# Hand-operated rotary screen printing press, six colours

## Who it is for
Small T-shirt shops that print short runs in up to six colours, often without spare electrical or air supply. One printer should do a whole shirt without walking round the press.

## What it must do
- Hold six screens and six shirts at once. From one standing place, the printer can bring any colour to any shirt.
- Take the shops' own screens: frames up to 510 x 610 mm, 20 to 38 mm thick, up to 2 kg.
- Print an area of at least 350 x 350 mm on adult shirts.
- Raise the outer edge of the largest screen at least 400 mm above the shirt board.
- Keep a head up or down by itself, with or without a screen. Moving it takes at most 30 N at the largest screen's outer edge.
- Stop the boards at each print position. A push of at most 40 N at a board's outer end moves them on.

## Print quality
- Colours land within 0.25 mm of each other sideways.
- Each screen adjusts at least 4 mm sideways and in and out, each way. Its gap over the board sets from 2 to 6 mm.

## Loads
- Squeegee: 150 N down, anywhere on a board. The press doesn't tip, nothing stays bent, and the board sinks less than 3 mm.
- Rough hands: 40 N at a screen's outer edge.

## Place
- Indoors, with ink and lint; bearings need no regreasing.
- Turning circle at most 2.5 m.
- Board height adjustable from 900 to 1000 mm, on uneven floors.
- Goes through an 800 mm door in pieces of at most 25 kg, and is assembled with hand tools.

## Making
- 300 presses a year.
- Our trade is sheet metal and light machining. No moulds or hardened press dies can be made for this product.

# The design

## What fixes the size

Six screens sit 60° apart. A 510 mm frame fits its sector only where its back edge is at least 255 / tan 30° = 442 mm from the centre. Raising a head draws the frame inwards, so the raised position decides. I put the frame's back 509 mm out when lowered, which becomes 457 mm at its top edge when raised 32°. Neighbouring frames then clear each other by 15 mm at mid setting. Set 5 mm inwards, 5 mm towards each other and to a 6 mm gap, they lose 4.2 + 8.7 + 1.1 = 14 mm, so 1 mm is left. With their backs at 504 mm they would overlap by 3 mm. A board pushed in to its stop stays 13 mm clear of the clamp.

The shirt board runs from 565 to 1115 mm, so the turning circle is 2.23 m. The board is 450 mm wide over 413 mm of its length and narrows to a neck at the outer end, where the shirt goes on.

The worst load is 150 N at the board's tip: 150 N x 1.115 m = 167 N m of tilt at the shaft.

## Choices

| Question | Chosen | Rejected, and why |
|---|---|---|
| What turns? | Boards and heads, on separate tiers | Heads only: a standing printer reaches one shirt. Boards only: one colour |
| What balances a head? | Two extension springs | A counterweight needs over 24 N m to hold up a 2 kg screen: about 25 kg at 100 mm behind the axle. It would then lift an empty head, which needs only 15 N m |
| What locates a head sideways? | A ground fin between two ball bearings | Wheels on the arm's sides: tube widths vary from head to head, so a gate set to one arm is loose or tight on the next |
| What stand? | Bolted column with four legs | A welded one of the same panels and legs weighs about 27 kg in one piece, over the 25 kg limit |

## Two tiers on one fixed shaft

Each tier has a turned hub with two sealed 6008 bearings, 72 mm apart. The tilt loads each with 167 / 0.072 = 2.3 kN. The 40 mm shaft sees 167 000 / 6283 = 27 MPa. Spacers and an end bolt clamp all four inner rings against the shaft's collar.

The lower disc is 15 mm thick and tapped for the arm bolts. There are only 24 mm above their heads, too little to draw a 65 mm bolt. From a tapped hole it rises 14 mm, and the arm then slides out.

A spring ball of 90 to 140 N under this disc drops into 90° seats at 195 mm radius. Without friction, 140 x 195 / 1115 = 24 N at a board's end frees it.

## A head that stays up and stays down

The springs run from an ear on the head arm to a plate above the hub. Their line passes 32 mm above the axle when raised and 10 mm when lowered.

| | Force per spring | Springs lift | Empty head | With 2 kg screen |
|---|---|---|---|---|
| Raised | 435 N | 28 N m | 13 N m | 24 N m |
| Lowered | 600 N | 12 N m | 15 N m | 28 N m |

The springs win at the top and weight wins at the bottom, in both cases. The largest hand force is (28 - 12) / 0.949 m = 17 N. Turnbuckles trim the tension. The head weights are estimates, to be checked on the first press.

A rubber pad stops the head at the top. At the bottom, a height screw lands on a steel anvil bolt in the board's arm.

## Colour on colour

Two wheels on the board's arm steer the falling head to within 0.6 mm a side. The fin's tip has 1.6 mm of lead each side, so it always enters the bearings. These are set with 0.01 mm a side. That play grows by 1119 / 383 at the screen's far end, to about 0.06 mm in total.

A shirt stays on its board, so every colour meets the same gate and the board's own position error cancels.

For fine setting, four thumb screws shift the clamp's saddle 5 mm each way and swing it. Two more behind the frame set it 5 mm in or out. Upright slots move the clamp 7 mm up or down from a 4 mm gap.

## Board, arm and stand

The board's arm is 50 x 50 x 3 tube. With 150 N at the tip it bends 150 x 905³ / (3 x 210 000 x 198 000) = 0.9 mm beyond the disc. The same load puts 150 x 935 / 6150 = 23 MPa on the section through its bolt holes. Even five times that, for the holes' edges and the parts' own weight, is below the steel's 235 MPa, so stiffness governs. A folded bracket under the board slides on the arm, and two hand knobs lock it. The board's last 235 mm overhang this bracket and bend another 150 x 235³ / (3 x 3000 x 218 700) = 1.0 mm.

The line between two outer feet is 421 mm from the centre. The load overhangs it by 694 mm: 104 N m, which 26 kg on the centre resists. The discs and column panels alone weigh about 40 kg.

## Materials and processes

At 300 presses, most pieces run at 300 to 3600 a year. That suits laser, press brake, saw and lathe.

| Pieces | Material | Process | What it asks of the shape |
|---|---|---|---|
| Column panels, legs, cap, gate and board brackets | S235, 4 mm | Laser, fold, paint | One inside radius, 4 mm; holes clear of bends |
| Screen clamps, saddles | S235, 6 mm | Laser, fold, paint | Inside radius 8 mm |
| Discs, shaft flange, end washer, ears, anchor, mount and heel plates | S235, 3 to 15 mm | Laser; drill and tap where needed | Flat outlines |
| Shaft, head axles | S355 | Turned | Chamfered ends |
| Hubs | S235 | Turned | Bearing seats kept free of paint |
| Arms, sleeves, anchor posts, wheel spacers, bosses, pressure bars | S235 tube, round bar and channel | Sawn, drilled | Stock sections; sleeves round bolts |
| Locating fins | S235 | Laser, ground | One thickness, no paint |
| Boards | Melamine-faced MDF, 18 mm | Routed | Rounded corners |
| Lift springs | Spring steel, 4.8 mm wire | Coiled, zinc plated | Open hooks |
| Heel pads | NBR, 6 mm | Cut with a steel-rule knife | Plain rectangle |

Bought: bearings, pillow blocks, gate wheels, ball plunger, knobs, thumb screws, turnbuckles, tube plugs, warning signs, feet and fasteners.

## Order of assembly

1. Bolt up panels, legs and feet.
2. Fit the cap with its shaft, then the plunger.
3. Lower the first turntable on; add arms, warning signs, gates and anvils.
4. Add the spacer and second turntable; tighten the end bolt.
5. Fit heads, saddles, clamps and knobs.
6. Hook on the springs and tension them.
7. Slide on the boards. Set the gates to one head, then the other heads' height screws.

## Check against the brief

| Target | Verdict |
|---|---|
| Six screens, six shirts, one standing place | Met; both tiers turn fully with heads up |
| Frames 510 x 610, 20 to 38 mm thick | Met; the clamp opens 40 mm |
| Print area 350 x 350 mm | Met; the board is 450 x 413 mm at full width, and a 510 x 610 mm frame with 40 mm sides leaves 430 x 530 mm |
| Screen edge 400 mm up | Met; 512 mm |
| Stays up and down, 30 N | To be tested; 17 N by calculation before damping, with only 3 to 4 N m in hand to keep a head up or down |
| Boards stop, 40 N | To be tested; 24 N before friction |
| 0.25 mm sideways | To be tested; the gate's share is 0.06 mm |
| Adjustment 4 mm, gap 2 to 6 mm | Met; straight 510 mm frames side by side keep 1 mm at full settings; swung ones can touch there, and are still to be tested |
| 150 N: no tipping | Met |
| 150 N: no lasting bend, under 3 mm | To be tested; estimated 1.7 mm near the end, but arm and board alone give 1.9 mm at the tip, and the give of disc, bearings, shaft and stand has still to be worked out and added there |
| 40 N at a screen's edge | To be tested; saddle about 120 MPa |
| Circle 2.5 m | Met; 2.23 m, and about 2.3 m over the corners of a lowered screen |
| Board height 900 to 1000 mm, uneven floor | Met; 833 to 1035 mm, each foot separate |
| Bearings without regreasing | Met; sealed |
| 800 mm door, 25 kg | Met; lower turntable about 18 kg, no piece over 450 mm wide, and all joints made on site are screwed, hooked, pushed in or stuck on, with hand tools at most |
| No moulds or hardened dies | Met |

Trade-offs. The dampers and spring cords named here are not yet in the model that follows, and there is no release without them:

- The last 5 mm of the clamps' reach keep neighbouring 510 mm frames apart, but make each head about 0.3 N m heavier to hold up. Swung screens must still be tried side by side: each degree that one screen swings towards its neighbour takes 3 to 4 mm more, so a limit on the swing has to be set first.
- An empty head released near the bottom of its lift can rise unbraked. Each head needs a damper working both ways, adding no more than the weighed head leaves of the 30 N at the screen's edge, by calculation 30 - 17 = 13 N. This need is missed: the damper's stroke, its lever about the axle and its mounts on the upper disc and the head arm have to be worked out.
- A broken spring lets a head with a 2 kg screen fall. The hooks are the most stressed point, at 600 x 12.1 / 10.9 = 670 MPa before curvature, so springs are changed in pairs; after how many lifts must be worked out from the wire's fatigue strength. The damper must also slow this fall, to be tested with one spring unhooked; a cord through each spring must catch its broken ends. This is missed too: the cord's fixings at the anchor plate and the turnbuckle have to be worked out, with over 13 mm of slack when the head is up: the spring stretches 12 mm down to the anvil, and 13 mm if the head is lowered between stations.
- The ball's seats are unhardened and will wear. Before release, either hardened inserts must be drawn or the plain seats' life shown to be enough.
- The gates are open and can crush fingers, which must keep out. This hazard stays open until a guard for each gate and anvil has been worked out. A yellow sign on the board's arm, between each gate and its anvil, warns of crushed hands. The damper must also keep a closing head slow.

design.py (build123d, millimetres) builds the pieces and their assembly, and ends with product, the parts list, where each made piece names the folder of its shop programs. Its other words: bodies: what moves as one, the first standing still; joins: how the copies of a body hold; joints: a tree, each at 0 in the pose drawn; holds_by: the pair that keeps a setting, or hand, or load; stops: copies that meet at the end of a range; loops: pins that close a linkage; followers: pushed along until they touch; springs: their two ends; order: each copy with the way it comes from, and how far; show: about six seconds of the product at work; carries: the load of its use; yearly: how many are made in a year; spec: the ratings, loads, sizes and flows of such a product; turn: leaves its place by turning. Part 1 of 2:

FILE: design.py
"""Manual rotary screen printing press: six sprung heads over six platens, on a bolted floor stand."""
from math import radians, sin, sqrt, tan

from build123d import *


THIN, THICK, HEAVY, PLATE, SLAB = 3, 4, 6, 10, 15  # sheet and plate
BEND_R = {THICK: 4, HEAVY: 8}  # inside
WALL, BAR_WALL, TUBE_R = 3, 2, 2  # walls of arms and pressure bar, and the arms' inside corners
PITCH = {4: 0.7, 6: 1, 8: 1.25, 10: 1.5, 12: 1.75, 20: 2.5}  # ISO metric coarse
CLEAR = {8: 9, 10: 11, 12: 13.5}  # clearance holes
HEX = {8: (13, 5.3, 6.8), 10: (16, 6.4, 8.4), 12: (18, 7.5, 10.8), 20: (30, 12.5, 18)}  # across flats, head, nut
WELD_NUT = {8: (14, 6.5, 10.5), 10: (17, 8, 12.5)}  # DIN 929: across flats, height, hole in the sheet
WASHER = 1.6
SLEEVE_D, SLEEVE_HOLE, SLEEVE_PROUD = 14, 14.5, 1  # round each bolt through a platen arm

# Stand
STAND_TURN = 40
COLUMN, COLUMN_Z, COLUMN_TOP = 100, 215, 855  # half width, lower and upper edge
LAP, SEAM_Y, SEAM_Z = 36, 79, (245, 437, 629, 821)
WINDOW_W, WINDOW_H, WINDOW_Z, WINDOW_R = 105, 260, 670, 42
LEG_Z, LEG_TOP, LEG_TIP, LEG_SLOPE, LEG_W = 200, 540, 620, 34, 46
LEG_BOLT_Z = (245, 382, 519)
RAFTER_ENDS, RAFTER_W = (565, 70), 30  # the flange on a leg's slope, from its toe
CHORD = 24  # the rails round a leg's openings
LEG_HOLES = ((207, 108), (295, 64), (352, 38))  # place, diameter
LEG_SLOT_X, LEG_SLOT_TOE, LEG_SLOT_SLOPE = 140, 432, 31
FOOT_X, FOOT_D, FOOT_H = (150, 595), 64, 250
TAB_W, TAB_H = 60, 56
CAP_Z = COLUMN_TOP + THICK

# Hub
FLANGE_W, FLANGE_HOLES = 160, 124
BEARING_BORE, BEARING_D, BEARING_W = 40, 68, 15  # ISO 15 bearings 6008, two a tier
SHAFT_D, HUB_SEAT_D = BEARING_BORE - 0.02, BEARING_D - 0.02  # g6 and N7: the inner rings slide on, the outer ones are pressed in
COLLAR_D, SHAFT_SPIGOT, SHAFT_LEAD, SHAFT_TAP, SHAFT_DRILL = 48, 10, 2, 26, 34
HUB_D, HUB_FLANGE_D, HUB_BOLT_R, REGISTER_D = 79.9, 116, 50, 80  # the register centres a hub in its disc
HUB_LONG, HUB_SHORT = 50, 37  # its ends, from the flange's seat
HUB_BORE, HUB_LIP_D, HUB_RELIEF = 50, 62, 1.5  # the bore keeps the spacer in line with the shaft
SPACER_L, TIER_GAP, SPACER_BORE = HUB_LONG + HUB_SHORT - 2 * BEARING_W, 6, 41
DISC_D, LOWER_Z = 420, 932
UPPER_Z = LOWER_Z + 2 * HUB_SHORT + TIER_GAP + PLATE
BEARING_Z = [z + i * (BEARING_W + SPACER_L) for z in (LOWER_Z - HUB_LONG, UPPER_Z - PLATE - HUB_SHORT) for i in (0, 1)]
SHAFT_Z, STACK_TOP = CAP_Z + SLAB, BEARING_Z[3] + BEARING_W
COLLAR_L, SHAFT_L = BEARING_Z[0] - SHAFT_Z, STACK_TOP - 1 - SHAFT_Z
DETENT_R, NOSE_W, NOSE_HOLE, BOSS_D, BOSS_H = 195, 50, 22, 32, 29  # a ball plunger stops the platens at each station
PLUNGER_L, PLUNGER_GAP, BALL_D, DIMPLE_D, DIMPLE_HOLE = 30, 1.5, 12, 10, 5  # 90 degree seats; 25 N at a platen frees it
BALL_Z = LOWER_Z - SLAB + DIMPLE_D / 2 - BALL_D / sqrt(2)

# Stations: x from the shaft
COUNT = 6
ARM, ARM_START, ARM_END = 50, 62, 890
ARM_TOP = LOWER_Z + ARM
ARM_BOLTS = ((85, -12.5), (85, 12.5), (180, 0))
PLATEN_X, PLATEN_L, PLATEN_W, PLATEN_T = 565, 550, 450, 18
PLATEN_SIDE = ((0, PLATEN_W / 2, 25), (478, PLATEN_W / 2, 45), (496, 66, 30), (PLATEN_L, 50, 25))  # x, y, corner radius
BRACKET_X, BRACKET_L, BRACKET_WING, BRACKET_PLAY = 175, 280, 55, 1  # under the platen
TONGUE_L, TONGUE_W = 90, 28  # meets the stop nut, which keeps a platen clear of a swung clamp
BOARD_SCREWS = [(x, y) for x in (-120, 0, 120) for y in (-62, 62)]
PILOT_D, PILOT_DEPTH = 3.5, 14
LOCK_X, LOCK_Y, LOCK_Z = (-60, 60), ARM / 2 + BRACKET_PLAY + THICK, -33
FINGER_R, FINGER_Y = 40, 86  # scallops in the wing over the lock knobs
GIB_X = (-120, 120)  # set screws that take up the bracket's play under the arm
STOP_X, HEIGHT_X, ANVIL_H = 502, 460, 24
SIGN_X, SIGN_W, SIGN_T = 430, 32, 0.5  # on the arm, between gate and anvil
GATE_X, GATE_W, GATE_GAP, GATE_SILL, GATE_FOOT = 402, 128, 60, 40, 78
GATE_BOLT_X = (338, 366)
WHEEL_D, WHEEL_W, RIM_D, WHEEL_Z, WHEEL_SPACER, WHEEL_SPACER_D = 50, 18, 41, 66, 10, 12
ROLLER_D, ROLLER_W, ROLLER_Z = 22, 7, 28  # ISO 15 bearing 608, as locating roller and in each wheel
WHEEL_X = -THICK - WASHER - WHEEL_SPACER - ROLLER_W / 2
WHEEL_PLAY, GATE_PLAY, GATE_SET = 0.6, 0.01, 1.5  # a side: the wheels only steer the arm in, the rollers alone locate it; their travel

# Heads: x along the arm and z above it, from the axle
LIFT = 32
PILLOW_H, PILLOW_HOLES, PILLOW_W, PILLOW_BASE, PILLOW_Y, GRUB_Y = 19, 56, 16, 6, 37, 9  # pillow blocks KP001, bore 12
PIVOT_X, PIVOT_Z = 170, UPPER_Z + PILLOW_H
AXLE_D, AXLE_HOLE, AXLE_L, JOURNAL_D, JOURNAL_L = 14, 14.25, 98, 11.98, 16
HEAD_W, HEAD_H, HEAD_L, HEAD_LOW = 50, 40, 305, -15
HEAD_TOP = HEAD_LOW + HEAD_H
PAD_X, PAD_L, PAD_W, PAD_T = 128, 30, 54, 6  # rubber under each heel, from the shaft
HEEL = PILLOW_H - PAD_T  # axle to the arm's slanted end
HEEL_X, HEEL_L, HEEL_W = -28, 58, HEAD_W - 2 * WALL - 0.1  # the plate that closes it
FIN_X, FIN_L, FIN_H, FIN_T = 206, 32, 28, 5.6  # enters between the locating rollers
FIN_TIP, FIN_BEVEL, FIN_TABS, FIN_TAB, FIN_HOLE = 2.4, 15, (-10, 10), 8, 10
EAR_X, EAR_Y, EAR_ROOT, EAR_R, EAR_HOLE = 282, 143, 32, 10, 8.5
HEIGHT_SCREW_X, HEIGHT_SCREW_L = HEIGHT_X - PIVOT_X, 75
MOUNT_BOLT_X, MOUNT_WAIST, SHIFT, SWING = (170, 263), 38, 5, 8  # sideways travel each way, at the bolts and at the height screw
MOUNT_BOSS_D, MOUNT_BOSS_HOLE, MOUNT_BOSS_L, MOUNT_TAP = 16, 16.25, 46, 20
MOUNT_W, MOUNT_H, MOUNT_LOW = 132, 64, -27  # the plate behind the clamp
JACK_X, JACK_Y, JACK_Z, JACK_TAB, JACK_DROP = (MOUNT_BOLT_X[0], 276), 33, 8, 26, 33
THUMB_D, THUMB_H, THUMB_L = 24, 5, 30  # DIN 653 M6
CLAMP_X, CLAMP_L, CLAMP_H, LOWER_LIP, UPPER_LIP = 320, 270, 80, 60, 52  # six raised frames 510 wide clear each other
OFF_CONTACT = 4  # a lowered screen over the platen
CLAMP_LOW = ARM_TOP + PLATEN_T + OFF_CONTACT - HEAVY - PIVOT_Z
CLAMP_TOP = CLAMP_LOW + CLAMP_H
CLAMP_BOLT_Y, CLAMP_BOLT_Z, CLAMP_SET = 52, CLAMP_LOW + CLAMP_H / 2, 7  # CLAMP_SET: travel up and down
PUSH_Y, PUSH_Z = 95, CLAMP_LOW + HEAVY + 15  # the frame's back rests on two thumb screws, which move it in and out
FRAME_X = CLAMP_X + HEAVY + BEND_R[HEAVY] + SHIFT
BAR, BAR_W, BAR_L, BAR_GAP, BAR_NUT_Z = 20, 25, 260, 2, 15.5
BAR_OPEN = CLAMP_H - 2 * HEAVY - WELD_NUT[10][1] - BAR
BAR_Z = CLAMP_LOW + HEAVY + BAR_GAP
KNOB_X, KNOB_Y = CLAMP_X + 33, 79
KNOB_D, KNOB_H, KNOB_GRIP, KNOB_BOSS, LOBES, STUD_L = 48, 24, 14, 17, 5, 80
ANCHOR_D, ANCHOR_BORE, ANCHOR_X, ANCHOR_Y, ANCHOR_HOLE = 252, 81, 106, 48, 7  # the springs' plate, from the shaft
SCALLOP_X, SCALLOP_R = 125, 38  # room for the heels
POST_H = 32  # a lowered head's springs pull only 10 above its axle, so that it stays down
SPRING_D, SPRING_WIRE, SPRING_COILS, SPRING_FREE, SPRING_L = 29, 4.8, 28, 170, 202  # 435 N with the head up, 600 N lowered
SPRING_HOOK, BUCKLE_HOOK, BUCKLE_WIRE = (SPRING_D - SPRING_WIRE) / 2, 10, 6  # mean radii; the turnbuckle's wire

FACES = [Rot(0, 0, STAND_TURN + 90 * k) for k in range(4)]
STATIONS = [Rot(0, 0, 360 / COUNT * k) for k in range(COUNT)]
RAISED = Pos(PIVOT_X, 0, PIVOT_Z) * Rot(0, -LIFT, 0)
HEADS = [station * RAISED for station in STATIONS]
GATES = [station * Pos(GATE_X, 0, ARM_TOP) for station in STATIONS]
BRACKETS = [station * Pos(PLATEN_X + BRACKET_X, 0, ARM_TOP) for station in STATIONS]
UP, DOWN, OUT, IN, LEFT, RIGHT = Rot(0, 0, 0), Rot(180, 0, 0), Rot(0, 90, 0), Rot(0, -90, 0), Rot(-90, 0, 0), Rot(90, 0, 0)
SIDES = (-1, 1)
SLEEVES = [*[Pos(x, y) for x, y in (*ARM_BOLTS, (STOP_X, 0))], *[Pos(x, 0, ARM) * DOWN for x in GATE_BOLT_X]]
WHEELS = [(s * ((HEAD_W + WHEEL_D) / 2 + WHEEL_PLAY), WHEEL_Z) for s in SIDES]
ROLLERS = [(s * ((FIN_T + ROLLER_D) / 2 + GATE_PLAY), ROLLER_Z) for s in SIDES]
NOSE = Rot(0, 0, 45) * Pos(DETENT_R, 0)
DETENT = FACES[0] * NOSE
PILLOW_SCREWS = [(PIVOT_X + e * PILLOW_HOLES / 2, s * PILLOW_Y) for s in SIDES for e in SIDES]
FLANGE_BOLTS = [(s * FLANGE_HOLES / 2, e * FLANGE_HOLES / 2) for s in SIDES for e in SIDES]


def flange(start, end, up, height, t, corner=3):
    """A square edge flange of sheet t. It leaves the plate's outer face along start-end; seen from up, the plate lies to the left."""
    run, outer = Vector(end) - Vector(start), BEND_R[t] + t
    with BuildPart() as part:
        with BuildSketch():
            with Locations((0, outer)):
                Circle(outer)
                Circle(BEND_R[t], mode=Mode.SUBTRACT)
            Rectangle(outer, outer, align=Align.MIN, mode=Mode.INTERSECT)
            with Locations((BEND_R[t], outer)):
                Rectangle(t, height - outer, align=Align.MIN)
        extrude(amount=run.length)
        if corner:
            fillet(part.edges().filter_by(Axis.X).group_by(Axis.Y)[-1], corner)
    return Plane(end, x_dir=run.cross(Vector(up)), z_dir=-run) * part.part


def tube(w, h, start, end):
    """EN 10219 tube along x, lying on z = 0."""
    with BuildPart() as part:
        with BuildSketch(Plane.YZ.offset(start)), Locations((0, h / 2)):
            RectangleRounded(w, h, TUBE_R + WALL)
            RectangleRounded(w - 2 * WALL, h - 2 * WALL, TUBE_R, mode=Mode.SUBTRACT)
        extrude(amount=end - start)
    return part.part


def rod(d, low, high, bore=0):
    with BuildPart() as part:
        with BuildSketch(Plane.XY.offset(low)):
            Circle(d / 2)
            if bore:
                Circle(bore / 2, mode=Mode.SUBTRACT)
        extrude(amount=high - low)
    return part.part


def hexagon(flats, low, high):
    with BuildPart() as part:
        with BuildSketch(Plane.XY.offset(low)):
            RegularPolygon(flats / 2, 6, major_radius=False)
        extrude(amount=high - low)
    return part.part


# ---- Stand

def make_column_panel():
    """One side of the column; its folded edge laps inside the next panel."""
    inner, fold = COLUMN - THICK, 3 * THICK - COLUMN
    with BuildPart() as part:
        with BuildSketch(Plane.YZ.offset(inner)):
            with Locations((fold, COLUMN_Z)):
                Rectangle(inner - fold, COLUMN_TOP - COLUMN_Z, align=Align.MIN)
            with Locations((0, WINDOW_Z)):
                RectangleRounded(WINDOW_W, WINDOW_H, WINDOW_R, mode=Mode.SUBTRACT)
            with Locations((0, COLUMN_TOP)):  # room for the bend of the cap's tab
                RectangleRounded(TAB_W + 2 * THICK, 2 * THICK + 2, 2, mode=Mode.SUBTRACT)
            with Locations(*[(SEAM_Y, z) for z in SEAM_Z], *[(0, z) for z in (*LEG_BOLT_Z, SEAM_Z[-1])]):
                Circle(CLEAR[8] / 2, mode=Mode.SUBTRACT)
        extrude(amount=THICK)
        add(flange((COLUMN, fold, COLUMN_Z), (COLUMN, fold, COLUMN_TOP), (-1, 0, 0), LAP, THICK))
        with Locations(*[Pos(SEAM_Y, -inner, z) * RIGHT for z in SEAM_Z]):
            Hole(CLEAR[8] / 2, THICK)
    return part.part


def make_leg():
    """A pierced triangular web, flanged along its back, sole and slope."""
    slope, web = tan(radians(LEG_SLOPE)), -LEG_W / 2
    back, sole, rail = COLUMN + 2 * THICK, LEG_Z + 2 * THICK, LEG_Z + CHORD
    toe = sole + THICK
    knee = LEG_TIP - (LEG_TOP - toe) / slope
    slot_tip = LEG_TIP - (rail - toe) / slope - (CHORD + THICK) / sin(radians(LEG_SLOPE))
    rafter = Pos(LEG_TIP, toe) * Rot(0, 0, -LEG_SLOPE)  # x runs down the slope to the toe
    with BuildPart() as part:
        with BuildSketch(Plane.XZ.offset(-web)) as sketch:
            Polygon((back, sole), (LEG_TIP, sole), (LEG_TIP, toe), (knee, LEG_TOP), (back, LEG_TOP), align=None)
            Polygon((LEG_SLOT_TOE, rail), (slot_tip, rail), (LEG_SLOT_X, rail + (slot_tip - LEG_SLOT_X) * slope),
                    (LEG_SLOT_X, rail + (LEG_SLOT_TOE - LEG_SLOT_X) * tan(radians(LEG_SLOT_SLOPE))), align=None, mode=Mode.SUBTRACT)
            fillet(sketch.face().inner_wires()[0].vertices(), 5)
            for x, d in LEG_HOLES:
                with Locations((x, rail + d / 2)):
                    Circle(d / 2, mode=Mode.SUBTRACT)
        extrude(amount=-THICK)
        ends = [(Plane.XZ.offset(-web) * rafter * Pos(-along, 0)).position for along in RAFTER_ENDS]
        add(flange(*ends, (0, 1, 0), RAFTER_W, THICK))
        add(flange((LEG_TIP, web, sole), (back + 2 * THICK, web, sole), (0, 1, 0), LEG_W, THICK, 10))
        add(flange((back, web, COLUMN_Z), (back, web, LEG_TOP), (0, 1, 0), LEG_W, THICK))
        with Locations(*[(x, 0, LEG_Z + THICK) for x in FOOT_X]):
            Hole(CLEAR[12] / 2, THICK)
        with Locations(*[Pos(COLUMN + THICK, 0, z) * OUT for z in LEG_BOLT_Z]):
            Hole(CLEAR[8] / 2, THICK)
    return part.part


def make_column_cap():
    """Lies on the panels' edges, with a tab down each side; z = 0 is its top."""
    fold = COLUMN - THICK
    with BuildPart() as part:
        with BuildSketch():
            RectangleRounded(2 * COLUMN, 2 * COLUMN, 5)
            with PolarLocations(COLUMN, 4):
                Rectangle(2 * THICK, TAB_W, mode=Mode.SUBTRACT)
                with GridLocations(0, TAB_W + 5, 1, 2):  # bend reliefs
                    SlotOverall(20, 5, mode=Mode.SUBTRACT)
            with Locations(*FLANGE_BOLTS):
                Circle(CLEAR[10] / 2, mode=Mode.SUBTRACT)
        extrude(amount=-THICK)
        tab = flange((fold, TAB_W / 2, 0), (fold, -TAB_W / 2, 0), (0, 0, -1), TAB_H, THICK, 10)
        with PolarLocations(0, 4):
            add(tab)
            with Locations(Pos(COLUMN + THICK, 0, SEAM_Z[-1] - CAP_Z) * OUT):
                Hole(CLEAR[8] / 2, THICK)
    return part.part


# ---- Hub

def make_shaft_flange():
    """The nose at its rear corner carries the detent."""
    with BuildPart() as part:
        with BuildSketch():
            RectangleRounded(FLANGE_W, FLANGE_W, 15)
            SlotCenterPoint(NOSE.position / 2, NOSE.position, NOSE_W)
            Circle(BEARING_BORE / 2 + 0.15, mode=Mode.SUBTRACT)
            with Locations(*FLANGE_BOLTS):
                Circle(CLEAR[10] / 2, mode=Mode.SUBTRACT)
            with Locations(NOSE):
                Circle(NOSE_HOLE / 2, mode=Mode.SUBTRACT)
        extrude(amount=SLAB)
    return part.part


def make_detent_boss():
    """Tapped M20 for the plunger."""
    return rod(BOSS_D, 0, BOSS_H, 20)


def make_shaft():
    """Stands still; the inner rings and spacers are drawn down on its collar. z = 0 lies on the flange."""
    with BuildPart() as part:
        add(rod(SHAFT_D, -SHAFT_SPIGOT, SHAFT_L))
        chamfer(part.edges().filter_by(GeomType.CIRCLE), SHAFT_LEAD)
        add(rod(COLLAR_D, 0, COLLAR_L))
        with Locations((0, 0, SHAFT_L)):
            Hole(12 / 2, SHAFT_TAP)
            Hole(10.2 / 2, SHAFT_DRILL)
    return part.part


def make_hub():
    """Passes through its disc, with a bearing seat in each end; z = 0 lies on the disc."""
    with BuildPart() as part:
        add(rod(HUB_D, -HUB_LONG, HUB_SHORT))
        add(rod(HUB_FLANGE_D, 0, PLATE))
        Hole(HUB_BORE / 2)
        with Locations(Pos(0, 0, HUB_SHORT), Pos(0, 0, -HUB_LONG) * DOWN):
            Hole(HUB_SEAT_D / 2, BEARING_W)
            Hole(HUB_LIP_D / 2, BEARING_W + HUB_RELIEF)
        with PolarLocations(HUB_BOLT_R, COUNT):
            Hole(8 / 2)
    return part.part


def disc(t, holes):
    """A turntable plate below z = 0; holes: (x, y, diameter), repeated at each station."""
    with BuildPart() as part:
        with BuildSketch():
            Circle(DISC_D / 2)
            Circle(REGISTER_D / 2, mode=Mode.SUBTRACT)
            for x, y, d in [(HUB_BOLT_R, 0, CLEAR[8]), *holes]:
                with PolarLocations(0, COUNT), Locations((x, y)):
                    Circle(d / 2, mode=Mode.SUBTRACT)
        extrude(amount=-t)
    return part.part


def make_lower_disc():
    """Tapped for the arms: with its bolts undone, an arm draws out from under the head tier."""
    with BuildPart() as part:
        add(disc(SLAB, [(x, y, 8) for x, y in ARM_BOLTS]))
        with PolarLocations(0, COUNT), Locations(DETENT * Pos(0, 0, -SLAB) * DOWN):
            CounterSinkHole(DIMPLE_HOLE / 2, DIMPLE_D / 2, counter_sink_angle=90)
    return part.part


def make_upper_disc():
    return disc(PLATE, [(x, y, 6) for x, y in PILLOW_SCREWS])


def make_bearing_spacer():
    return rod(COLLAR_D, 0, SPACER_L, SPACER_BORE)


def make_tier_spacer():
    return rod(COLLAR_D, 0, TIER_GAP, SPACER_BORE)


def make_end_washer():
    return rod(COLLAR_D, 0, PLATE, CLEAR[12])


def make_anchor_post():
    return rod(SLEEVE_D, 0, POST_H, CLEAR[8])


def make_anchor_plate():
    """Each spring hooks into a hole of its own; their pulls cancel across the plate."""
    with BuildPart() as part:
        with BuildSketch() as sketch:
            Circle(ANCHOR_D / 2)
            with PolarLocations(SCALLOP_X, COUNT):
                Circle(SCALLOP_R, mode=Mode.SUBTRACT)
            fillet(sketch.vertices(), 5)
            Circle(ANCHOR_BORE / 2, mode=Mode.SUBTRACT)
            with PolarLocations(HUB_BOLT_R, COUNT):
                Circle(CLEAR[8] / 2, mode=Mode.SUBTRACT)
            with PolarLocations(ANCHOR_X, COUNT), GridLocations(0, 2 * ANCHOR_Y, 1, 2):
                Circle(ANCHOR_HOLE / 2, mode=Mode.SUBTRACT)
        extrude(amount=HEAVY)
    return part.part


def make_heel_pad():
    with BuildPart() as part:
        with BuildSketch():
            RectangleRounded(PAD_L, PAD_W, PAD_T / 2)
        extrude(amount=PAD_T)
    return part.part


# ---- Stations

def make_platen_arm():
    with BuildPart() as part:
        add(tube(ARM, ARM, ARM_START, ARM_END))
        with Locations(*SLEEVES), Locations((0, 0, ARM)):
            CounterBoreHole(CLEAR[8] / 2, SLEEVE_HOLE / 2, WALL)
        with Locations((HEIGHT_X, 0)):
            Hole(WELD_NUT[10][2] / 2)
    return part.part


def make_arm_sleeve():
    """Passes freely through one wall and clamps the other flat on the disc or gate, whatever the tube's height."""
    return rod(SLEEVE_D, WALL, ARM + SLEEVE_PROUD, CLEAR[8])


def make_platen():
    """A shirt board with shoulders and neck."""
    corners = [(x, -y, r) for x, y, r in PLATEN_SIDE] + list(PLATEN_SIDE[::-1])
    with BuildPart() as part:
        with BuildSketch() as sketch:
            Polygon(*[(x, y) for x, y, _ in corners], align=None)
            for x, y, r in corners:
                fillet(sketch.vertices().sort_by_distance((x, y))[0], r)
        extrude(amount=PLATEN_T)
        with Locations(Pos(BRACKET_X, 0) * DOWN), Locations(*BOARD_SCREWS):
            Hole(PILOT_D / 2, PILOT_DEPTH)
    return part.part


def make_platen_bracket():
    """A hat section that slides on the arm; z = 0 lies against the platen."""
    half, low = BRACKET_L / 2, -(ARM + BRACKET_PLAY + THICK)
    fold, wall = LOCK_Y - 2 * THICK, LOCK_Y - THICK
    with BuildPart() as part:
        add(flange((half, fold, low), (-half, fold, low), (0, 0, 1), -low - 2 * THICK, THICK, 0))
        add(flange((-half, wall, -2 * THICK), (half, wall, -2 * THICK), (0, 1, 0), BRACKET_WING, THICK, 10))
        mirror(about=Plane.XZ)
        with Locations((0, 0, low + THICK / 2)):
            Box(BRACKET_L, 2 * fold, THICK)
        with BuildSketch(Plane.XY.offset(low)), Locations((-half, 0)):
            RectangleRounded(2 * TONGUE_L, TONGUE_W, 5)
        extrude(amount=THICK)
        with Locations(*BOARD_SCREWS):
            Hole(5.5 / 2)
        with Locations(*[(x, FINGER_Y) for x in LOCK_X]):
            Hole(FINGER_R)
        with Locations(*[(x, 0) for x in GIB_X]):
            Hole(8 / 2)
        with Locations(*[Pos(x, LOCK_Y, LOCK_Z) * LEFT for x in LOCK_X]):
            Hole(WELD_NUT[8][2] / 2, THICK)
    return part.part


def make_gate_bracket():
    """A fork on a foot; x = 0 is its outer face. The slots set the wheels to the head arm, and the rollers to its fin."""
    ear = (GATE_W - GATE_GAP) / 2
    with BuildPart() as part:
        with BuildSketch(Plane.YZ):
            with Locations((0, 2 * THICK)):
                Rectangle(GATE_W, WHEEL_Z - 2 * THICK, align=(Align.CENTER, Align.MIN))
            with Locations((0, GATE_SILL)):
                RectangleRounded(GATE_GAP, WHEEL_Z, 4, align=(Align.CENTER, Align.MIN), mode=Mode.SUBTRACT)
            with Locations((0, WHEEL_Z)), GridLocations(GATE_W - ear, 0, 2, 1):
                Circle(ear / 2)
            with Locations(*WHEELS, *ROLLERS):
                SlotCenterToCenter(2 * GATE_SET, 8.5, mode=Mode.SUBTRACT)
        extrude(amount=-THICK)
        add(flange((0, GATE_W / 2, 2 * THICK), (0, -GATE_W / 2, 2 * THICK), (-1, 0, 0), GATE_FOOT, THICK, 0))
        chamfer(part.edges().filter_by(Axis.Z).group_by(Axis.X)[0], (GATE_W - ARM) / 2)
        with Locations(*[(x - GATE_X, 0) for x in GATE_BOLT_X]):
            Hole(CLEAR[8] / 2)
    return part.part


def make_wheel_spacer():
    return rod(WHEEL_SPACER_D, 0, WHEEL_SPACER, CLEAR[8])


# ---- Heads

def make_head_arm():
    """Its slanted heel lies flat on the pad when the head is up."""
    with BuildPart() as part:
        with Locations((0, 0, HEAD_LOW)):
            add(tube(HEAD_W, HEAD_H, -2 * HEAD_H, HEAD_L))
        split(bisect_by=Plane(Rot(0, LIFT, 0) * Pos(0, 0, -HEEL)))
        with Locations(LEFT):
            Hole(AXLE_HOLE / 2)
        with Locations(*[Pos(x, 0, HEAD_LOW) * DOWN for x in MOUNT_BOLT_X]):
            CounterBoreHole(CLEAR[8] / 2, MOUNT_BOSS_HOLE / 2, WALL)
        with Locations((HEIGHT_SCREW_X, 0)):
            Hole(WELD_NUT[8][2] / 2)
        with Locations(*[(FIN_X + x, 0, HEAD_LOW) for x in FIN_TABS]):
            Hole(FIN_HOLE / 2, WALL)
    return part.part


def make_heel_plate():
    """Welded flush into the arm's slanted end, so that a flat face meets the pad."""
    with BuildPart() as part:
        with BuildSketch():
            RectangleRounded(HEEL_L, HEEL_W, 4)
        extrude(amount=THIN)
    return part.part


def make_spring_ear():
    """Welded across the arm's underside: the springs pull on the arm, and not through the clamp's settings."""
    with BuildPart() as part:
        with BuildSketch():
            with BuildLine():
                tip = CenterArc((EAR_X, EAR_Y), EAR_R, 0, 170)
                front, back = (MOUNT_BOLT_X[1] - s * EAR_ROOT / 2 for s in SIDES)
                Polyline(tip @ 0, (front, HEAD_W / 2), (front, 0), (back, 0), (back, HEAD_W / 2), tip @ 1)
            make_face()
            with Locations((EAR_X, EAR_Y)):
                Circle(EAR_HOLE / 2, mode=Mode.SUBTRACT)
            mirror(about=Plane.XZ)
        extrude(amount=HEAVY, dir=(0, 0, -1))
        with Locations((MOUNT_BOLT_X[1], 0)):
            Hole(MOUNT_BOSS_HOLE / 2)
    return part.part


def make_mount_boss():
    """Welded into the arm from below, tight against its top wall (z = 0), so that the saddle is clamped on solid metal."""
    with BuildPart() as part:
        add(rod(MOUNT_BOSS_D, -MOUNT_BOSS_L, 0, 6.8))
        Hole(8 / 2, MOUNT_TAP)
    return part.part


def make_head_axle():
    with BuildPart() as part:
        add(rod(JOURNAL_D, -AXLE_L / 2, AXLE_L / 2))
        chamfer(part.edges().filter_by(GeomType.CIRCLE), 1)
        Cylinder(AXLE_D / 2, AXLE_L - 2 * JOURNAL_L)
    return part.part


def fin_blank(t):
    """Two tabs centre it in the arm's holes; y = 0 lies against the arm."""
    with BuildPart() as part:
        with BuildSketch():
            Rectangle(FIN_L, FIN_H, align=(Align.CENTER, Align.MAX))
            with Locations(*[(x, 0) for x in FIN_TABS]):
                Rectangle(FIN_TAB, WALL, align=(Align.CENTER, Align.MIN))
        extrude(amount=t / 2, both=True)
    return part.part


def make_locating_fin():
    """Ground to one thickness on all heads, with a lead-in, and left bare."""
    with BuildPart() as part:
        add(fin_blank(FIN_T))
        for s in SIDES:
            split(bisect_by=Plane(Pos(0, -FIN_H, s * FIN_TIP / 2) * Rot(s * FIN_BEVEL, 0, 0)), keep=Keep.BOTTOM if s > 0 else Keep.TOP)
    return part.part


def make_clamp_mount():
    """A saddle that four jack screws shift and swing on the arm, in two cross slots. Its front cheeks brace the mount plate."""
    top, fold = HEAD_TOP + HEAVY, JACK_Y - BEND_R[HEAVY]
    tail, neck = (x - JACK_TAB / 2 for x in MOUNT_BOLT_X)
    cheeks = ((tail, tail + JACK_TAB), (neck, CLAMP_X - HEAVY))
    with BuildPart() as part:
        with BuildSketch(Plane.XY.offset(HEAD_TOP)) as sketch:
            for (start, end), width in zip((*cheeks, (tail, neck)), (2 * fold, 2 * fold, MOUNT_WAIST)):
                with Locations((start, 0)):
                    Rectangle(end - start, width, align=(Align.MIN, Align.CENTER))
            with Locations(*[(x, 0) for x in MOUNT_BOLT_X]):
                SlotCenterToCenter(2 * SHIFT, CLEAR[8], rotation=90, mode=Mode.SUBTRACT)
            with Locations((HEIGHT_SCREW_X, 0)):
                SlotCenterToCenter(2 * SWING, WELD_NUT[8][2], rotation=90, mode=Mode.SUBTRACT)
            fillet([v for v in sketch.vertices() if abs(abs(v.Y) - MOUNT_WAIST / 2) < 0.01], 5)
        extrude(amount=HEAVY)
        for ends in cheeks:
            for s in SIDES:
                add(flange(*[(x, s * fold, top) for x in ends[::s]], (0, 0, -1), JACK_DROP, HEAVY, 0))
        corners = part.edges().filter_by(Axis.Y).group_by(Axis.Z)[0]
        fillet(corners.filter_by_position(Axis.X, 0, MOUNT_BOLT_X[1]), 5)
        with Locations(*[Pos(x, 0, JACK_Z) * LEFT for x in JACK_X]):
            Hole(6 / 2)
    return part.part


def make_mount_plate():
    """Welded across the saddle's end. The clamp's nuts lie behind it, in reach with a screen fitted."""
    with BuildPart() as part:
        with BuildSketch(Plane.YZ.offset(CLAMP_X)):
            with Locations((0, MOUNT_LOW + MOUNT_H / 2)):
                RectangleRounded(MOUNT_W, MOUNT_H, 10)
            with Locations(*[(s * CLAMP_BOLT_Y, CLAMP_BOLT_Z) for s in SIDES]):
                Circle(CLEAR[8] / 2, mode=Mode.SUBTRACT)
        extrude(amount=-HEAVY)
    return part.part


def make_screen_clamp():
    """A channel that opens outward; x = 0 is its back. The upright slots set the screen's height and level."""
    half, low, high = CLAMP_L / 2, CLAMP_LOW + HEAVY + BEND_R[HEAVY], CLAMP_TOP - HEAVY - BEND_R[HEAVY]
    with BuildPart() as part:
        with BuildSketch(Plane.YZ):
            with Locations((0, (low + high) / 2)):
                Rectangle(CLAMP_L, high - low)
            with Locations(*[(s * CLAMP_BOLT_Y, CLAMP_BOLT_Z) for s in SIDES]):
                RectangleRounded(CLEAR[8], 2 * CLAMP_SET + CLEAR[8], 1, mode=Mode.SUBTRACT)  # for the square necks of DIN 603 bolts
            with Locations(*[(s * PUSH_Y, PUSH_Z) for s in SIDES]):
                Circle(6 / 2, mode=Mode.SUBTRACT)
        extrude(amount=HEAVY)
        add(flange((0, -half, low), (0, half, low), (1, 0, 0), LOWER_LIP, HEAVY, 5))
        add(flange((0, half, high), (0, -half, high), (1, 0, 0), UPPER_LIP, HEAVY, 5))
        with Locations(*[(KNOB_X - CLAMP_X, s * KNOB_Y, CLAMP_TOP) for s in SIDES]):
            Hole(WELD_NUT[10][2] / 2, HEAVY)
    return part.part


def make_pressure_bar():
    """A channel, open to the front (+z) for a spanner. The studs pass through its upper leg (+y) and press on the lower one."""
    with BuildPart() as part:
        with BuildSketch(Plane.YZ):
            Rectangle(BAR, BAR_W, align=(Align.CENTER, Align.MIN))
            with Locations((0, BAR_WALL)):
                Rectangle(BAR - 2 * BAR_WALL, BAR_W, align=(Align.CENTER, Align.MIN), mode=Mode.SUBTRACT)
        extrude(amount=BAR_L / 2, both=True)
        with Locations(*[Pos(s * KNOB_Y, BAR / 2, BAR_W / 2) * LEFT for s in SIDES]):
            Hole(CLEAR[10] / 2, BAR_WALL)
    return part.part


def make_lift_spring():
    """As stretched with the head up: the coils as a tube, and a hook at each end."""
    with BuildPart() as part:
        add(rod(SPRING_D, SPRING_HOOK + 5, SPRING_L - SPRING_HOOK - 5, SPRING_D - 2 * SPRING_WIRE))
        with Locations(*[Pos(0, 0, z) * LEFT for z in (SPRING_HOOK, SPRING_L - SPRING_HOOK)]):
            Torus(SPRING_HOOK, SPRING_WIRE / 2)  # open hooks, drawn as closed loops
        add(rod(2 * SPRING_D, 0, SPRING_L), mode=Mode.INTERSECT)
    return part.part


def hooked(hole, d, radius, wire, pull):
    """The middle of a hook that bears on both edges of a hole in a heavy plate."""
    along = (pull - hole.z_dir * pull.dot(hole.z_dir)).normalized()
    return hole.origin + along * (d / 2 + sqrt((radius - wire / 2) ** 2 - (HEAVY / 2) ** 2) - 0.1)


def spring_line(side):
    """Places of the spring and of the turnbuckle's hook on one side of a raised head, and the turnbuckle's length."""
    anchor = Plane(Pos(ANCHOR_X, side * ANCHOR_Y, UPPER_Z + POST_H + HEAVY / 2))
    ear = Plane(RAISED * Pos(EAR_X, side * EAR_Y, HEAD_LOW - HEAVY / 2))
    start = hooked(anchor, ANCHOR_HOLE, SPRING_HOOK, SPRING_WIRE, ear.origin - anchor.origin)
    end = hooked(ear, EAR_HOLE, BUCKLE_HOOK, BUCKLE_WIRE, anchor.origin - ear.origin)
    pull = end - start
    spring, buckle = (Plane(at, x_dir=pull.cross(pull.cross(hole.z_dir)), z_dir=pull).location for at, hole in ((start, anchor), (end, ear)))
    return spring * Pos(0, 0, -SPRING_HOOK), buckle, pull.length - (SPRING_L - SPRING_HOOK - SPRING_WIRE / 2 - 0.2)


# ---- Bought parts

def make_bolt(d, length):
    return hexagon(HEX[d][0], 0, HEX[d][1]) + rod(d, -length, 0)


def make_cap_screw(d, length):
    return rod(1.5 * d + 1, 0, d) + rod(d, -length, 0) - hexagon(d / 2 + 2, d / 2, d)


def make_coach_bolt():
    return Pos(0, 0, 2.25) * Cone(10, 5, 4.5) + Box(8, 8, 9) + rod(8, -25, 0)


def make_thumb_screw():
    """From its tip."""
    return rod(6, 0, THUMB_L) + rod(THUMB_D, THUMB_L, THUMB_L + THUMB_H)


def make_nut(d):
    return hexagon(HEX[d][0], 0, HEX[d][2]) - rod(d, 0, d)


def make_thin_nut(d):
    return hexagon(HEX[d][0], 0, d / 2) - rod(d, 0, d)


def make_lock_nut(d):
    return make_nut(d) + rod(1.5 * d, HEX[d][2], HEX[d][2] + 0.3 * d, d)


def make_weld_nut(d):
    flats, height, hole = WELD_NUT[d]
    return hexagon(flats, 0, height) + rod(hole - 0.2, -1, 0) - rod(d, -1, height)


def make_board_screw():
    return rod(9.1, 0, 4) + rod(4.8, -12, 0) + Pos(0, 0, -14) * Cone(0.5, 2.4, 4)


def make_knob_stud():
    """From its tip."""
    return rod(10, 0, STUD_L + KNOB_H / 2)


def make_star_knob():
    """From its stud's tip."""
    top = STUD_L + KNOB_H
    with BuildPart() as part:
        with BuildSketch(Plane.XY.offset(top)) as sketch:
            Circle(KNOB_D / 2)
            with PolarLocations(KNOB_D / 2 + 4, LOBES):
                Circle(9, mode=Mode.SUBTRACT)
            fillet(sketch.vertices(), 5)
        extrude(amount=-KNOB_GRIP)
        chamfer(part.edges().group_by(Axis.Z)[-1], 2)
        add(rod(KNOB_BOSS, STUD_L, top))
        add(make_knob_stud(), mode=Mode.SUBTRACT)
    return part.part


def make_wheel_centre():
    """With its bearing's outer ring."""
    hub, rim, half = ROLLER_D / 2 + 2.5, RIM_D / 2, WHEEL_W / 2
    with BuildPart() as part:
        with BuildSketch(Plane.XZ):
            Polygon((6.55, 0), (rim, 0), (rim, half), (rim - 2, half), (rim - 2.5, 1.5), (hub, 1.5), (hub, ROLLER_W / 2), (6.55, ROLLER_W / 2), align=None)
            mirror(about=Plane.XZ)
        revolve(axis=Axis.Z)
    return part.part


def make_wheel_tyre():
    tyre = rod(WHEEL_D, -WHEEL_W / 2, WHEEL_W / 2, RIM_D)
    return chamfer(tyre.edges().filter_by(GeomType.CIRCLE).group_by(SortBy.RADIUS)[-1], 1.5)


def make_plunger():
    """Below z = 0; its spring is not drawn."""
    return rod(20, -PLUNGER_L, 0) - rod(BALL_D + 0.2, -BALL_D, 0) - hexagon(10, -PLUNGER_L, 6 - PLUNGER_L)


def make_turnbuckle(length):
    """From the middle of its hook, down z to the inside of its eye."""
    loop = Torus(BUCKLE_HOOK, BUCKLE_WIRE / 2)
    eye = BUCKLE_HOOK - BUCKLE_WIRE / 2 - length
    hook = LEFT * Rot(0, 0, 72) * Torus(BUCKLE_HOOK, BUCKLE_WIRE / 2, major_angle=292, align=None)
    body = chamfer(Box(18, 10, 90).edges().filter_by(Axis.Y), 3) - Box(8, 10, 70) + hexagon(10, -48, -45)
    return Pos(0, 0, eye / 2) * body + [
        hook, Pos(0, 0, eye) * OUT * loop, rod(5.8, eye + BUCKLE_HOOK, eye / 2 - 10), rod(5.8, eye / 2 + 10, -BUCKLE_HOOK)]


def make_pillow_block():
    with BuildPart() as part:
        with BuildSketch(Plane.XY.offset(-PILLOW_H)):
            RectangleRounded(71, PILLOW_W, 6)
            with GridLocations(PILLOW_HOLES, 0, 2, 1):
                Circle(7 / 2, mode=Mode.SUBTRACT)
        extrude(amount=PILLOW_BASE)
        with BuildSketch(Plane.XZ):
            Circle(PILLOW_H)
            Rectangle(2 * PILLOW_H, PILLOW_H, align=(Align.CENTER, Align.MAX))
            Circle(17.1 / 2, mode=Mode.SUBTRACT)
        extrude(amount=6.5, both=True)
    return part.part


def make_pillow_insert():
    return OUT * rod(17, -4, GRUB_Y + 2.5, 12) - Pos(GRUB_Y, 0) * rod(4, 0, 9)


def make_foot():
    pad = rod(FOOT_D, 0, 3) + Pos(0, 0, 7.5) * Cone(FOOT_D / 2, 12, 9)
    return pad + hexagon(HEX[12][0], 12, 22) + rod(12, 22, FOOT_H)


def make_lock_knob():
    """From its tip."""
    grip = rod(32, 34, 46) - [place * rod(10, 34, 46) for place in PolarLocations(18, 6)]
    return rod(8, 0, 20) + rod(14, 20, 34) + grip


def make_tube_plug():
    return extrude(RectangleRounded(ARM, ARM, TUBE_R + WALL), 4) + extrude(RectangleRounded(ARM - 2 * WALL, ARM - 2 * WALL, 3) - Rectangle(39, 39), -14)


def make_warning_sign():
    """In sight while the head is up; its print is not drawn."""
    return extrude(RectangleRounded(SIGN_W, SIGN_W, 3), SIGN_T)


def on(frames, piece, points=((0, 0, 0),), turn=UP):
    """A copy at each point of each frame."""
    return [frame * Pos(*point) * turn * piece for frame in frames for point in points]

if __name__ == "__main__":
    nut, washer, short_bolt, lock_nut = make_nut(8), rod(16, 0, WASHER, 8.4), make_bolt(8, 20), make_lock_nut(8)
    weld_nut, small_weld_nut, thumb_screw = make_weld_nut(10), make_weld_nut(8), make_thumb_screw()
    wheel_x, axles, anvil_z = WHEEL_X + ROLLER_W / 2, WHEELS + ROLLERS, ARM_TOP + ANVIL_H
    tips, lines = [(KNOB_X, s * KNOB_Y, BAR_Z + BAR_WALL) for s in SIDES], [spring_line(s) for s in SIDES]
    assembly = Compound(children=[
        *on(FACES, make_column_panel()),  # Column panel
        *on(FACES, short_bolt, [(COLUMN, SEAM_Y, z) for z in SEAM_Z], OUT),  # Seam bolt
        *on(FACES, nut, [(COLUMN - 2 * THICK, SEAM_Y, z) for z in SEAM_Z], IN),  # Seam nut
        *on(FACES, make_leg()),  # Leg
        *on(FACES, short_bolt, [(COLUMN + THICK, 0, z) for z in LEG_BOLT_Z], OUT),  # Leg bolt
        *on(FACES, nut, [(COLUMN - THICK, 0, z) for z in LEG_BOLT_Z], IN),  # Leg nut
        *on(FACES, make_foot(), [(x, 0, 0) for x in FOOT_X]),  # Levelling foot
        *on(FACES, make_nut(12), [(x, 0, LEG_Z) for x in FOOT_X], DOWN),  # Foot nut
        *on(FACES, make_nut(12), [(x, 0, LEG_Z + THICK) for x in FOOT_X]),  # Foot jam nut
        Pos(0, 0, CAP_Z) * FACES[0] * make_column_cap(),  # Column cap-1
        *on(FACES, short_bolt, [(COLUMN + THICK, 0, SEAM_Z[-1])], OUT),  # Cap bolt
        *on(FACES, nut, [(COLUMN - THICK, 0, SEAM_Z[-1])], IN),  # Cap nut
        Pos(0, 0, CAP_Z) * FACES[0] * make_shaft_flange(),  # Shaft flange-1
        *on(FACES[:1], make_bolt(10, 30), [(x, y, SHAFT_Z) for x, y in FLANGE_BOLTS]),  # Flange bolt
        *on(FACES[:1], make_nut(10), [(x, y, COLUMN_TOP) for x, y in FLANGE_BOLTS], DOWN),  # Flange nut
        Pos(0, 0, SHAFT_Z) * make_shaft(),  # Shaft-1
        Pos(0, 0, SHAFT_Z) * DETENT * make_detent_boss(),  # Detent boss-1
        Pos(0, 0, LOWER_Z - SLAB - PLUNGER_GAP) * DETENT * make_plunger(),  # Detent plunger-1
        Pos(0, 0, BALL_Z) * DETENT * Sphere(BALL_D / 2),  # Detent ball-1
        Pos(0, 0, SHAFT_Z + BOSS_H) * DETENT * make_thin_nut(20),  # Detent nut-1
        *on([UP], rod(49, 0, BEARING_W, BEARING_BORE), [(0, 0, z) for z in BEARING_Z]),  # Main bearing inner
        *on([UP], rod(BEARING_D, 0, BEARING_W, 49.6), [(0, 0, z) for z in BEARING_Z]),  # Main bearing outer
        *on([UP], make_bearing_spacer(), [(0, 0, z + BEARING_W) for z in BEARING_Z[::2]]),  # Bearing spacer
        Pos(0, 0, BEARING_Z[1] + BEARING_W) * make_tier_spacer(),  # Tier spacer-1
        Pos(0, 0, STACK_TOP) * make_end_washer(),  # End washer-1
        Pos(0, 0, STACK_TOP + PLATE) * make_bolt(12, 30),  # Shaft bolt-1
        *on([Pos(0, 0, LOWER_Z), Pos(0, 0, UPPER_Z - PLATE) * DOWN], make_hub()),  # Hub
        *on(STATIONS, make_cap_screw(8, 25), [(HUB_BOLT_R, 0, LOWER_Z - SLAB)], DOWN),  # Hub screw
        Pos(0, 0, LOWER_Z) * make_lower_disc(),  # Lower disc-1
        Pos(0, 0, UPPER_Z) * make_upper_disc(),  # Upper disc-1
        *on(STATIONS, make_heel_pad(), [(PAD_X, 0, UPPER_Z)]),  # Heel pad
        *on(STATIONS, make_anchor_post(), [(HUB_BOLT_R, 0, UPPER_Z)]),  # Anchor post
        Pos(0, 0, UPPER_Z + POST_H) * make_anchor_plate(),  # Anchor plate-1
        *on(STATIONS, make_cap_screw(8, 60), [(HUB_BOLT_R, 0, UPPER_Z + POST_H + HEAVY)]),  # Anchor bolt

        *on(STATIONS, make_platen_arm(), [(0, 0, LOWER_Z)]),  # Platen arm
        *on([station * Pos(0, 0, LOWER_Z) * place for station in STATIONS for place in SLEEVES], make_arm_sleeve()),  # Arm sleeve
        *on(STATIONS, make_bolt(8, 65), [(x, y, ARM_TOP + SLEEVE_PROUD) for x, y in ARM_BOLTS]),  # Arm bolt
        *on(STATIONS, make_tube_plug(), [(ARM_END, 0, LOWER_Z + ARM / 2)], OUT),  # Tube plug
        *on(STATIONS, make_warning_sign(), [(SIGN_X, 0, ARM_TOP)]),  # Warning sign
        *on(STATIONS, make_bolt(8, 65), [(STOP_X, 0, ARM_TOP + SLEEVE_PROUD)]),  # Stop bolt
        *on(STATIONS, lock_nut, [(STOP_X, 0, LOWER_Z)], DOWN * Rot(0, 0, 90)),  # Stop nut
        *on(STATIONS, weld_nut, [(HEIGHT_X, 0, ARM_TOP)]),  # Height weld nut
        *on(STATIONS, make_thin_nut(10), [(HEIGHT_X, 0, ARM_TOP + WELD_NUT[10][1])]),  # Height jam nut
        *on(STATIONS, make_bolt(10, 80), [(HEIGHT_X, 0, anvil_z - HEX[10][1])]),  # Anvil bolt
        *on(GATES, make_gate_bracket()),  # Gate bracket
        *on(STATIONS, make_bolt(8, 70), [(x, 0, ARM_TOP + THICK) for x in GATE_BOLT_X]),  # Gate bolt
        *on(STATIONS, lock_nut, [(x, 0, LOWER_Z - SLEEVE_PROUD) for x in GATE_BOLT_X], DOWN),  # Gate nut
        *on(GATES, washer, [(-THICK, *at) for at in axles], IN),  # Wheel washer
        *on(GATES, make_wheel_spacer(), [(-THICK - WASHER, *at) for at in axles], IN),  # Wheel spacer
        *on(GATES, rod(12.5, 0, ROLLER_W, 8), [(wheel_x, *at) for at in WHEELS], IN),  # Wheel bearing inner
        *on(GATES, make_wheel_centre(), [(WHEEL_X, *at) for at in WHEELS], IN),  # Wheel centre
        *on(GATES, make_wheel_tyre(), [(WHEEL_X, *at) for at in WHEELS], IN),  # Wheel tyre
        *on(GATES, rod(ROLLER_D, 0, ROLLER_W, 8), [(wheel_x, *at) for at in ROLLERS], IN),  # Locating roller
        *on(GATES, make_cap_screw(8, 35), [(wheel_x - ROLLER_W, *at) for at in axles], IN),  # Wheel screw
        *on(GATES, washer, [(0, *at) for at in axles], OUT),  # Axle washer
        *on(GATES, lock_nut, [(WASHER, *at) for at in axles], OUT),  # Axle nut
        *on(STATIONS, make_platen(), [(PLATEN_X, 0, ARM_TOP)]),  # Platen
        *on(BRACKETS, make_platen_bracket()),  # Platen bracket
        *on(BRACKETS, make_board_screw(), [(x, y, -THICK) for x, y in BOARD_SCREWS], DOWN),  # Board screw
        *on(BRACKETS, rod(8, -8, 0), [(x, 0, -ARM - 8) for x in GIB_X], DOWN),  # Gib screw
        *on(BRACKETS, small_weld_nut, [(x, LOCK_Y, LOCK_Z) for x in LOCK_X], LEFT),  # Lock weld nut
        *on(BRACKETS, make_lock_knob(), [(x, ARM / 2, LOCK_Z) for x in LOCK_X], LEFT),  # Lock knob

        *on(STATIONS, make_pillow_block(), [(PIVOT_X, s * PILLOW_Y, PIVOT_Z) for s in SIDES]),  # Pillow block
        *on([head * Rot(0, 0, 90 * s) for head in HEADS for s in SIDES], make_pillow_insert(), [(PILLOW_Y, 0, 0)]),  # Pillow insert
        *on(HEADS, rod(4, -4, 0), [(0, s * (PILLOW_Y + GRUB_Y), JOURNAL_D / 2 + 4) for s in SIDES]),  # Set screw
        *on(STATIONS, make_cap_screw(6, 16), [(x, y, UPPER_Z + PILLOW_BASE) for x, y in PILLOW_SCREWS]),  # Pillow screw
        *on(HEADS, make_head_arm()),  # Head arm
        *on(HEADS, make_head_axle(), turn=LEFT),  # Head axle
        *on(STATIONS, make_heel_plate(), [(PIVOT_X + HEEL_X, 0, PIVOT_Z - HEEL)]),  # Heel plate
        *on(HEADS, make_locating_fin(), [(FIN_X, 0, HEAD_LOW)], RIGHT),  # Locating fin
        *on(HEADS, make_spring_ear(), [(0, 0, HEAD_LOW)]),  # Spring ear
        *on(HEADS, small_weld_nut, [(HEIGHT_SCREW_X, 0, HEAD_LOW)], DOWN),  # Head weld nut
        *on(HEADS, make_bolt(8, HEIGHT_SCREW_L), [(HEIGHT_SCREW_X, 0, anvil_z - PIVOT_Z + HEIGHT_SCREW_L)]),  # Height screw
        *on(HEADS, make_thin_nut(8), [(HEIGHT_SCREW_X, 0, HEAD_LOW - WELD_NUT[8][1])], DOWN),  # Height screw nut
        *on(HEADS, make_mount_boss(), [(x, 0, HEAD_TOP - WALL) for x in MOUNT_BOLT_X]),  # Mount boss
        *on(HEADS, make_clamp_mount()),  # Clamp mount
        *on(HEADS, make_mount_plate()),  # Mount plate
        *on(HEADS, washer, [(x, 0, HEAD_TOP + HEAVY) for x in MOUNT_BOLT_X]),  # Mount washer
        *on(HEADS, make_bolt(8, 25), [(x, 0, HEAD_TOP + HEAVY + WASHER) for x in MOUNT_BOLT_X]),  # Mount bolt
        *on([head * Pos(x, 0, JACK_Z) * side for head in HEADS for side in (RIGHT, LEFT) for x in JACK_X], thumb_screw, [(0, 0, HEAD_W / 2)]),  # Jack screw
        *on(HEADS, make_screen_clamp(), [(CLAMP_X, 0, 0)]),  # Screen clamp
        *on(HEADS, make_coach_bolt(), [(CLAMP_X + HEAVY, s * CLAMP_BOLT_Y, CLAMP_BOLT_Z) for s in SIDES], OUT),  # Clamp bolt
        *on(HEADS, washer, [(CLAMP_X - HEAVY, s * CLAMP_BOLT_Y, CLAMP_BOLT_Z) for s in SIDES], IN),  # Clamp washer
        *on(HEADS, nut, [(CLAMP_X - HEAVY - WASHER, s * CLAMP_BOLT_Y, CLAMP_BOLT_Z) for s in SIDES], IN),  # Clamp nut
        *on(HEADS, thumb_screw, [(FRAME_X, s * PUSH_Y, PUSH_Z) for s in SIDES], IN),  # Push screw
        *on(HEADS, weld_nut, [(KNOB_X, s * KNOB_Y, CLAMP_TOP - HEAVY) for s in SIDES], DOWN),  # Clamp weld nut
        *on(HEADS, make_knob_stud(), tips),  # Knob stud
        *on(HEADS, make_star_knob(), tips),  # Star knob
        *on(HEADS, make_pressure_bar(), [(KNOB_X - BAR_W / 2, 0, BAR_Z + BAR / 2)], Plane.YZ.location),  # Pressure bar
        *on(HEADS, make_lock_nut(10), tips, Pos(0, 0, BAR_NUT_Z) * DOWN),  # Bar nut
        *on([station * line[0] for station in STATIONS for line in lines], make_lift_spring()),  # Lift spring
        *on([station * line[1] for station in STATIONS for line in lines], make_turnbuckle(lines[0][2])),  # Turnbuckle
    ])


def made(each, material, finish, **more):
    return each, {"material": material, "finish": finish, **more}


def bought(each, name, **more):
    return each, {"bought": name, "finish": ZINC, **more}


def thread(d, low, high, male=False, at=(0, 0)):
    return [{"male": male, "d": d, "pitch": PITCH[d], "from": [*at, high], "to": [*at, low]}]


STEEL, SHAFT_STEEL, ZINC, BLACK, BLUE = "mild steel S235", "structural steel S355", "zinc steel", "#17171a paint", "#2c3fb4 paint"
WHEEL, KNOB = "polyurethane wheel 50 x 18 with ball bearing, bore 8", "star knob 48 with steel stud M10 x 80"
PLUNGER, THUMB = "spring ball plunger M20 x 30, ball 12, 90 to 140 N", "knurled thumb screw DIN 653 M6 x 30"
PARTS = {  # copies on each column face, tier, station or head
    "Column panel": made(1, STEEL, BLACK), "Leg": made(1, STEEL, BLACK), "Column cap": made(1, STEEL, BLACK),
    "Shaft flange": made(1, STEEL, BLACK), "Shaft": made(1, SHAFT_STEEL, BLACK), "Detent boss": made(1, STEEL, BLACK),
    "Hub": made(1, STEEL, BLACK), "Bearing spacer": made(1, STEEL, ZINC), "Tier spacer": made(1, STEEL, ZINC), "End washer": made(1, STEEL, ZINC),
    "Lower disc": made(1, STEEL, BLUE), "Upper disc": made(1, STEEL, BLUE), "Heel pad": made(1, "rubber NBR", "black rubber"),
    "Anchor post": made(1, STEEL, ZINC), "Anchor plate": made(1, STEEL, ZINC),
    "Platen arm": made(1, STEEL, BLACK), "Platen bracket": made(1, STEEL, BLACK),
    "Platen": made(1, "MDF", "#eeeeea paint"),  # white melamine on both faces, paint on the cut edge only
    "Gate bracket": made(1, STEEL, BLUE), "Wheel spacer": made(4, STEEL, ZINC),
    "Arm sleeve": made(len(SLEEVES), STEEL, ZINC), "Mount boss": made(2, STEEL, BLUE),
    "Head arm": made(1, STEEL, BLUE), "Head axle": made(1, SHAFT_STEEL, BLUE), "Locating fin": made(1, STEEL, "steel"),
    "Heel plate": made(1, STEEL, BLUE), "Spring ear": made(1, STEEL, BLUE), "Lift spring": made(2, "spring steel", ZINC),
    "Clamp mount": made(1, STEEL, BLUE), "Mount plate": made(1, STEEL, BLUE), "Screen clamp": made(1, STEEL, BLUE), "Pressure bar": made(1, STEEL, ZINC),
    "Levelling foot": bought(2, "levelling foot M12 x 250, steel pad 64", material="steel", grams=420, threads=thread(12, 22, FOOT_H, True)),
    "Main bearing inner": bought(2, "BEARING 6008"), "Main bearing outer": bought(2, "BEARING 6008"),  # all bearings are sealed (2RS)
    "Locating roller": bought(2, "BEARING 608"),
    "Wheel bearing inner": bought(2, WHEEL, material="steel", grams=4),
    "Wheel centre": bought(2, WHEEL, finish="white plastic", material="PA6", grams=18),
    "Wheel tyre": bought(2, WHEEL, finish="#4b9be6 plastic", material="TPU", grams=13),
    "Knob stud": bought(2, KNOB, material="steel", grams=48, threads=thread(10, 0, STUD_L, True)),
    "Star knob": bought(2, KNOB, finish="black plastic", material="PA6", grams=18),
    "Detent plunger": bought(1, PLUNGER, material="steel", grams=40, threads=thread(20, -PLUNGER_L, 0, True)),
    "Detent ball": bought(1, PLUNGER, finish="steel", material="steel", grams=7),
    "Jack screw": bought(4, THUMB, material="steel", grams=23, threads=thread(6, 0, THUMB_L, True)),
    "Push screw": bought(2, THUMB, material="steel", grams=23, threads=thread(6, 0, THUMB_L, True)),
    "Clamp bolt": bought(2, "cup square bolt DIN 603 M8 x 25", material="steel", grams=16, threads=thread(8, -25, -5, True)),
    "Pillow block": bought(2, "pillow block ball bearing KP001 with set screws", material="zinc", grams=65),  # one of its two set screws is drawn
    "Pillow insert": bought(2, "pillow block ball bearing KP001 with set screws", material="steel", grams=15, threads=thread(4, 6, 8.5, at=(GRUB_Y, 0))),
    "Turnbuckle": bought(2, "turnbuckle M6 x 90, hook and eye, with lock nut, working load 1 kN", material="steel", grams=85),
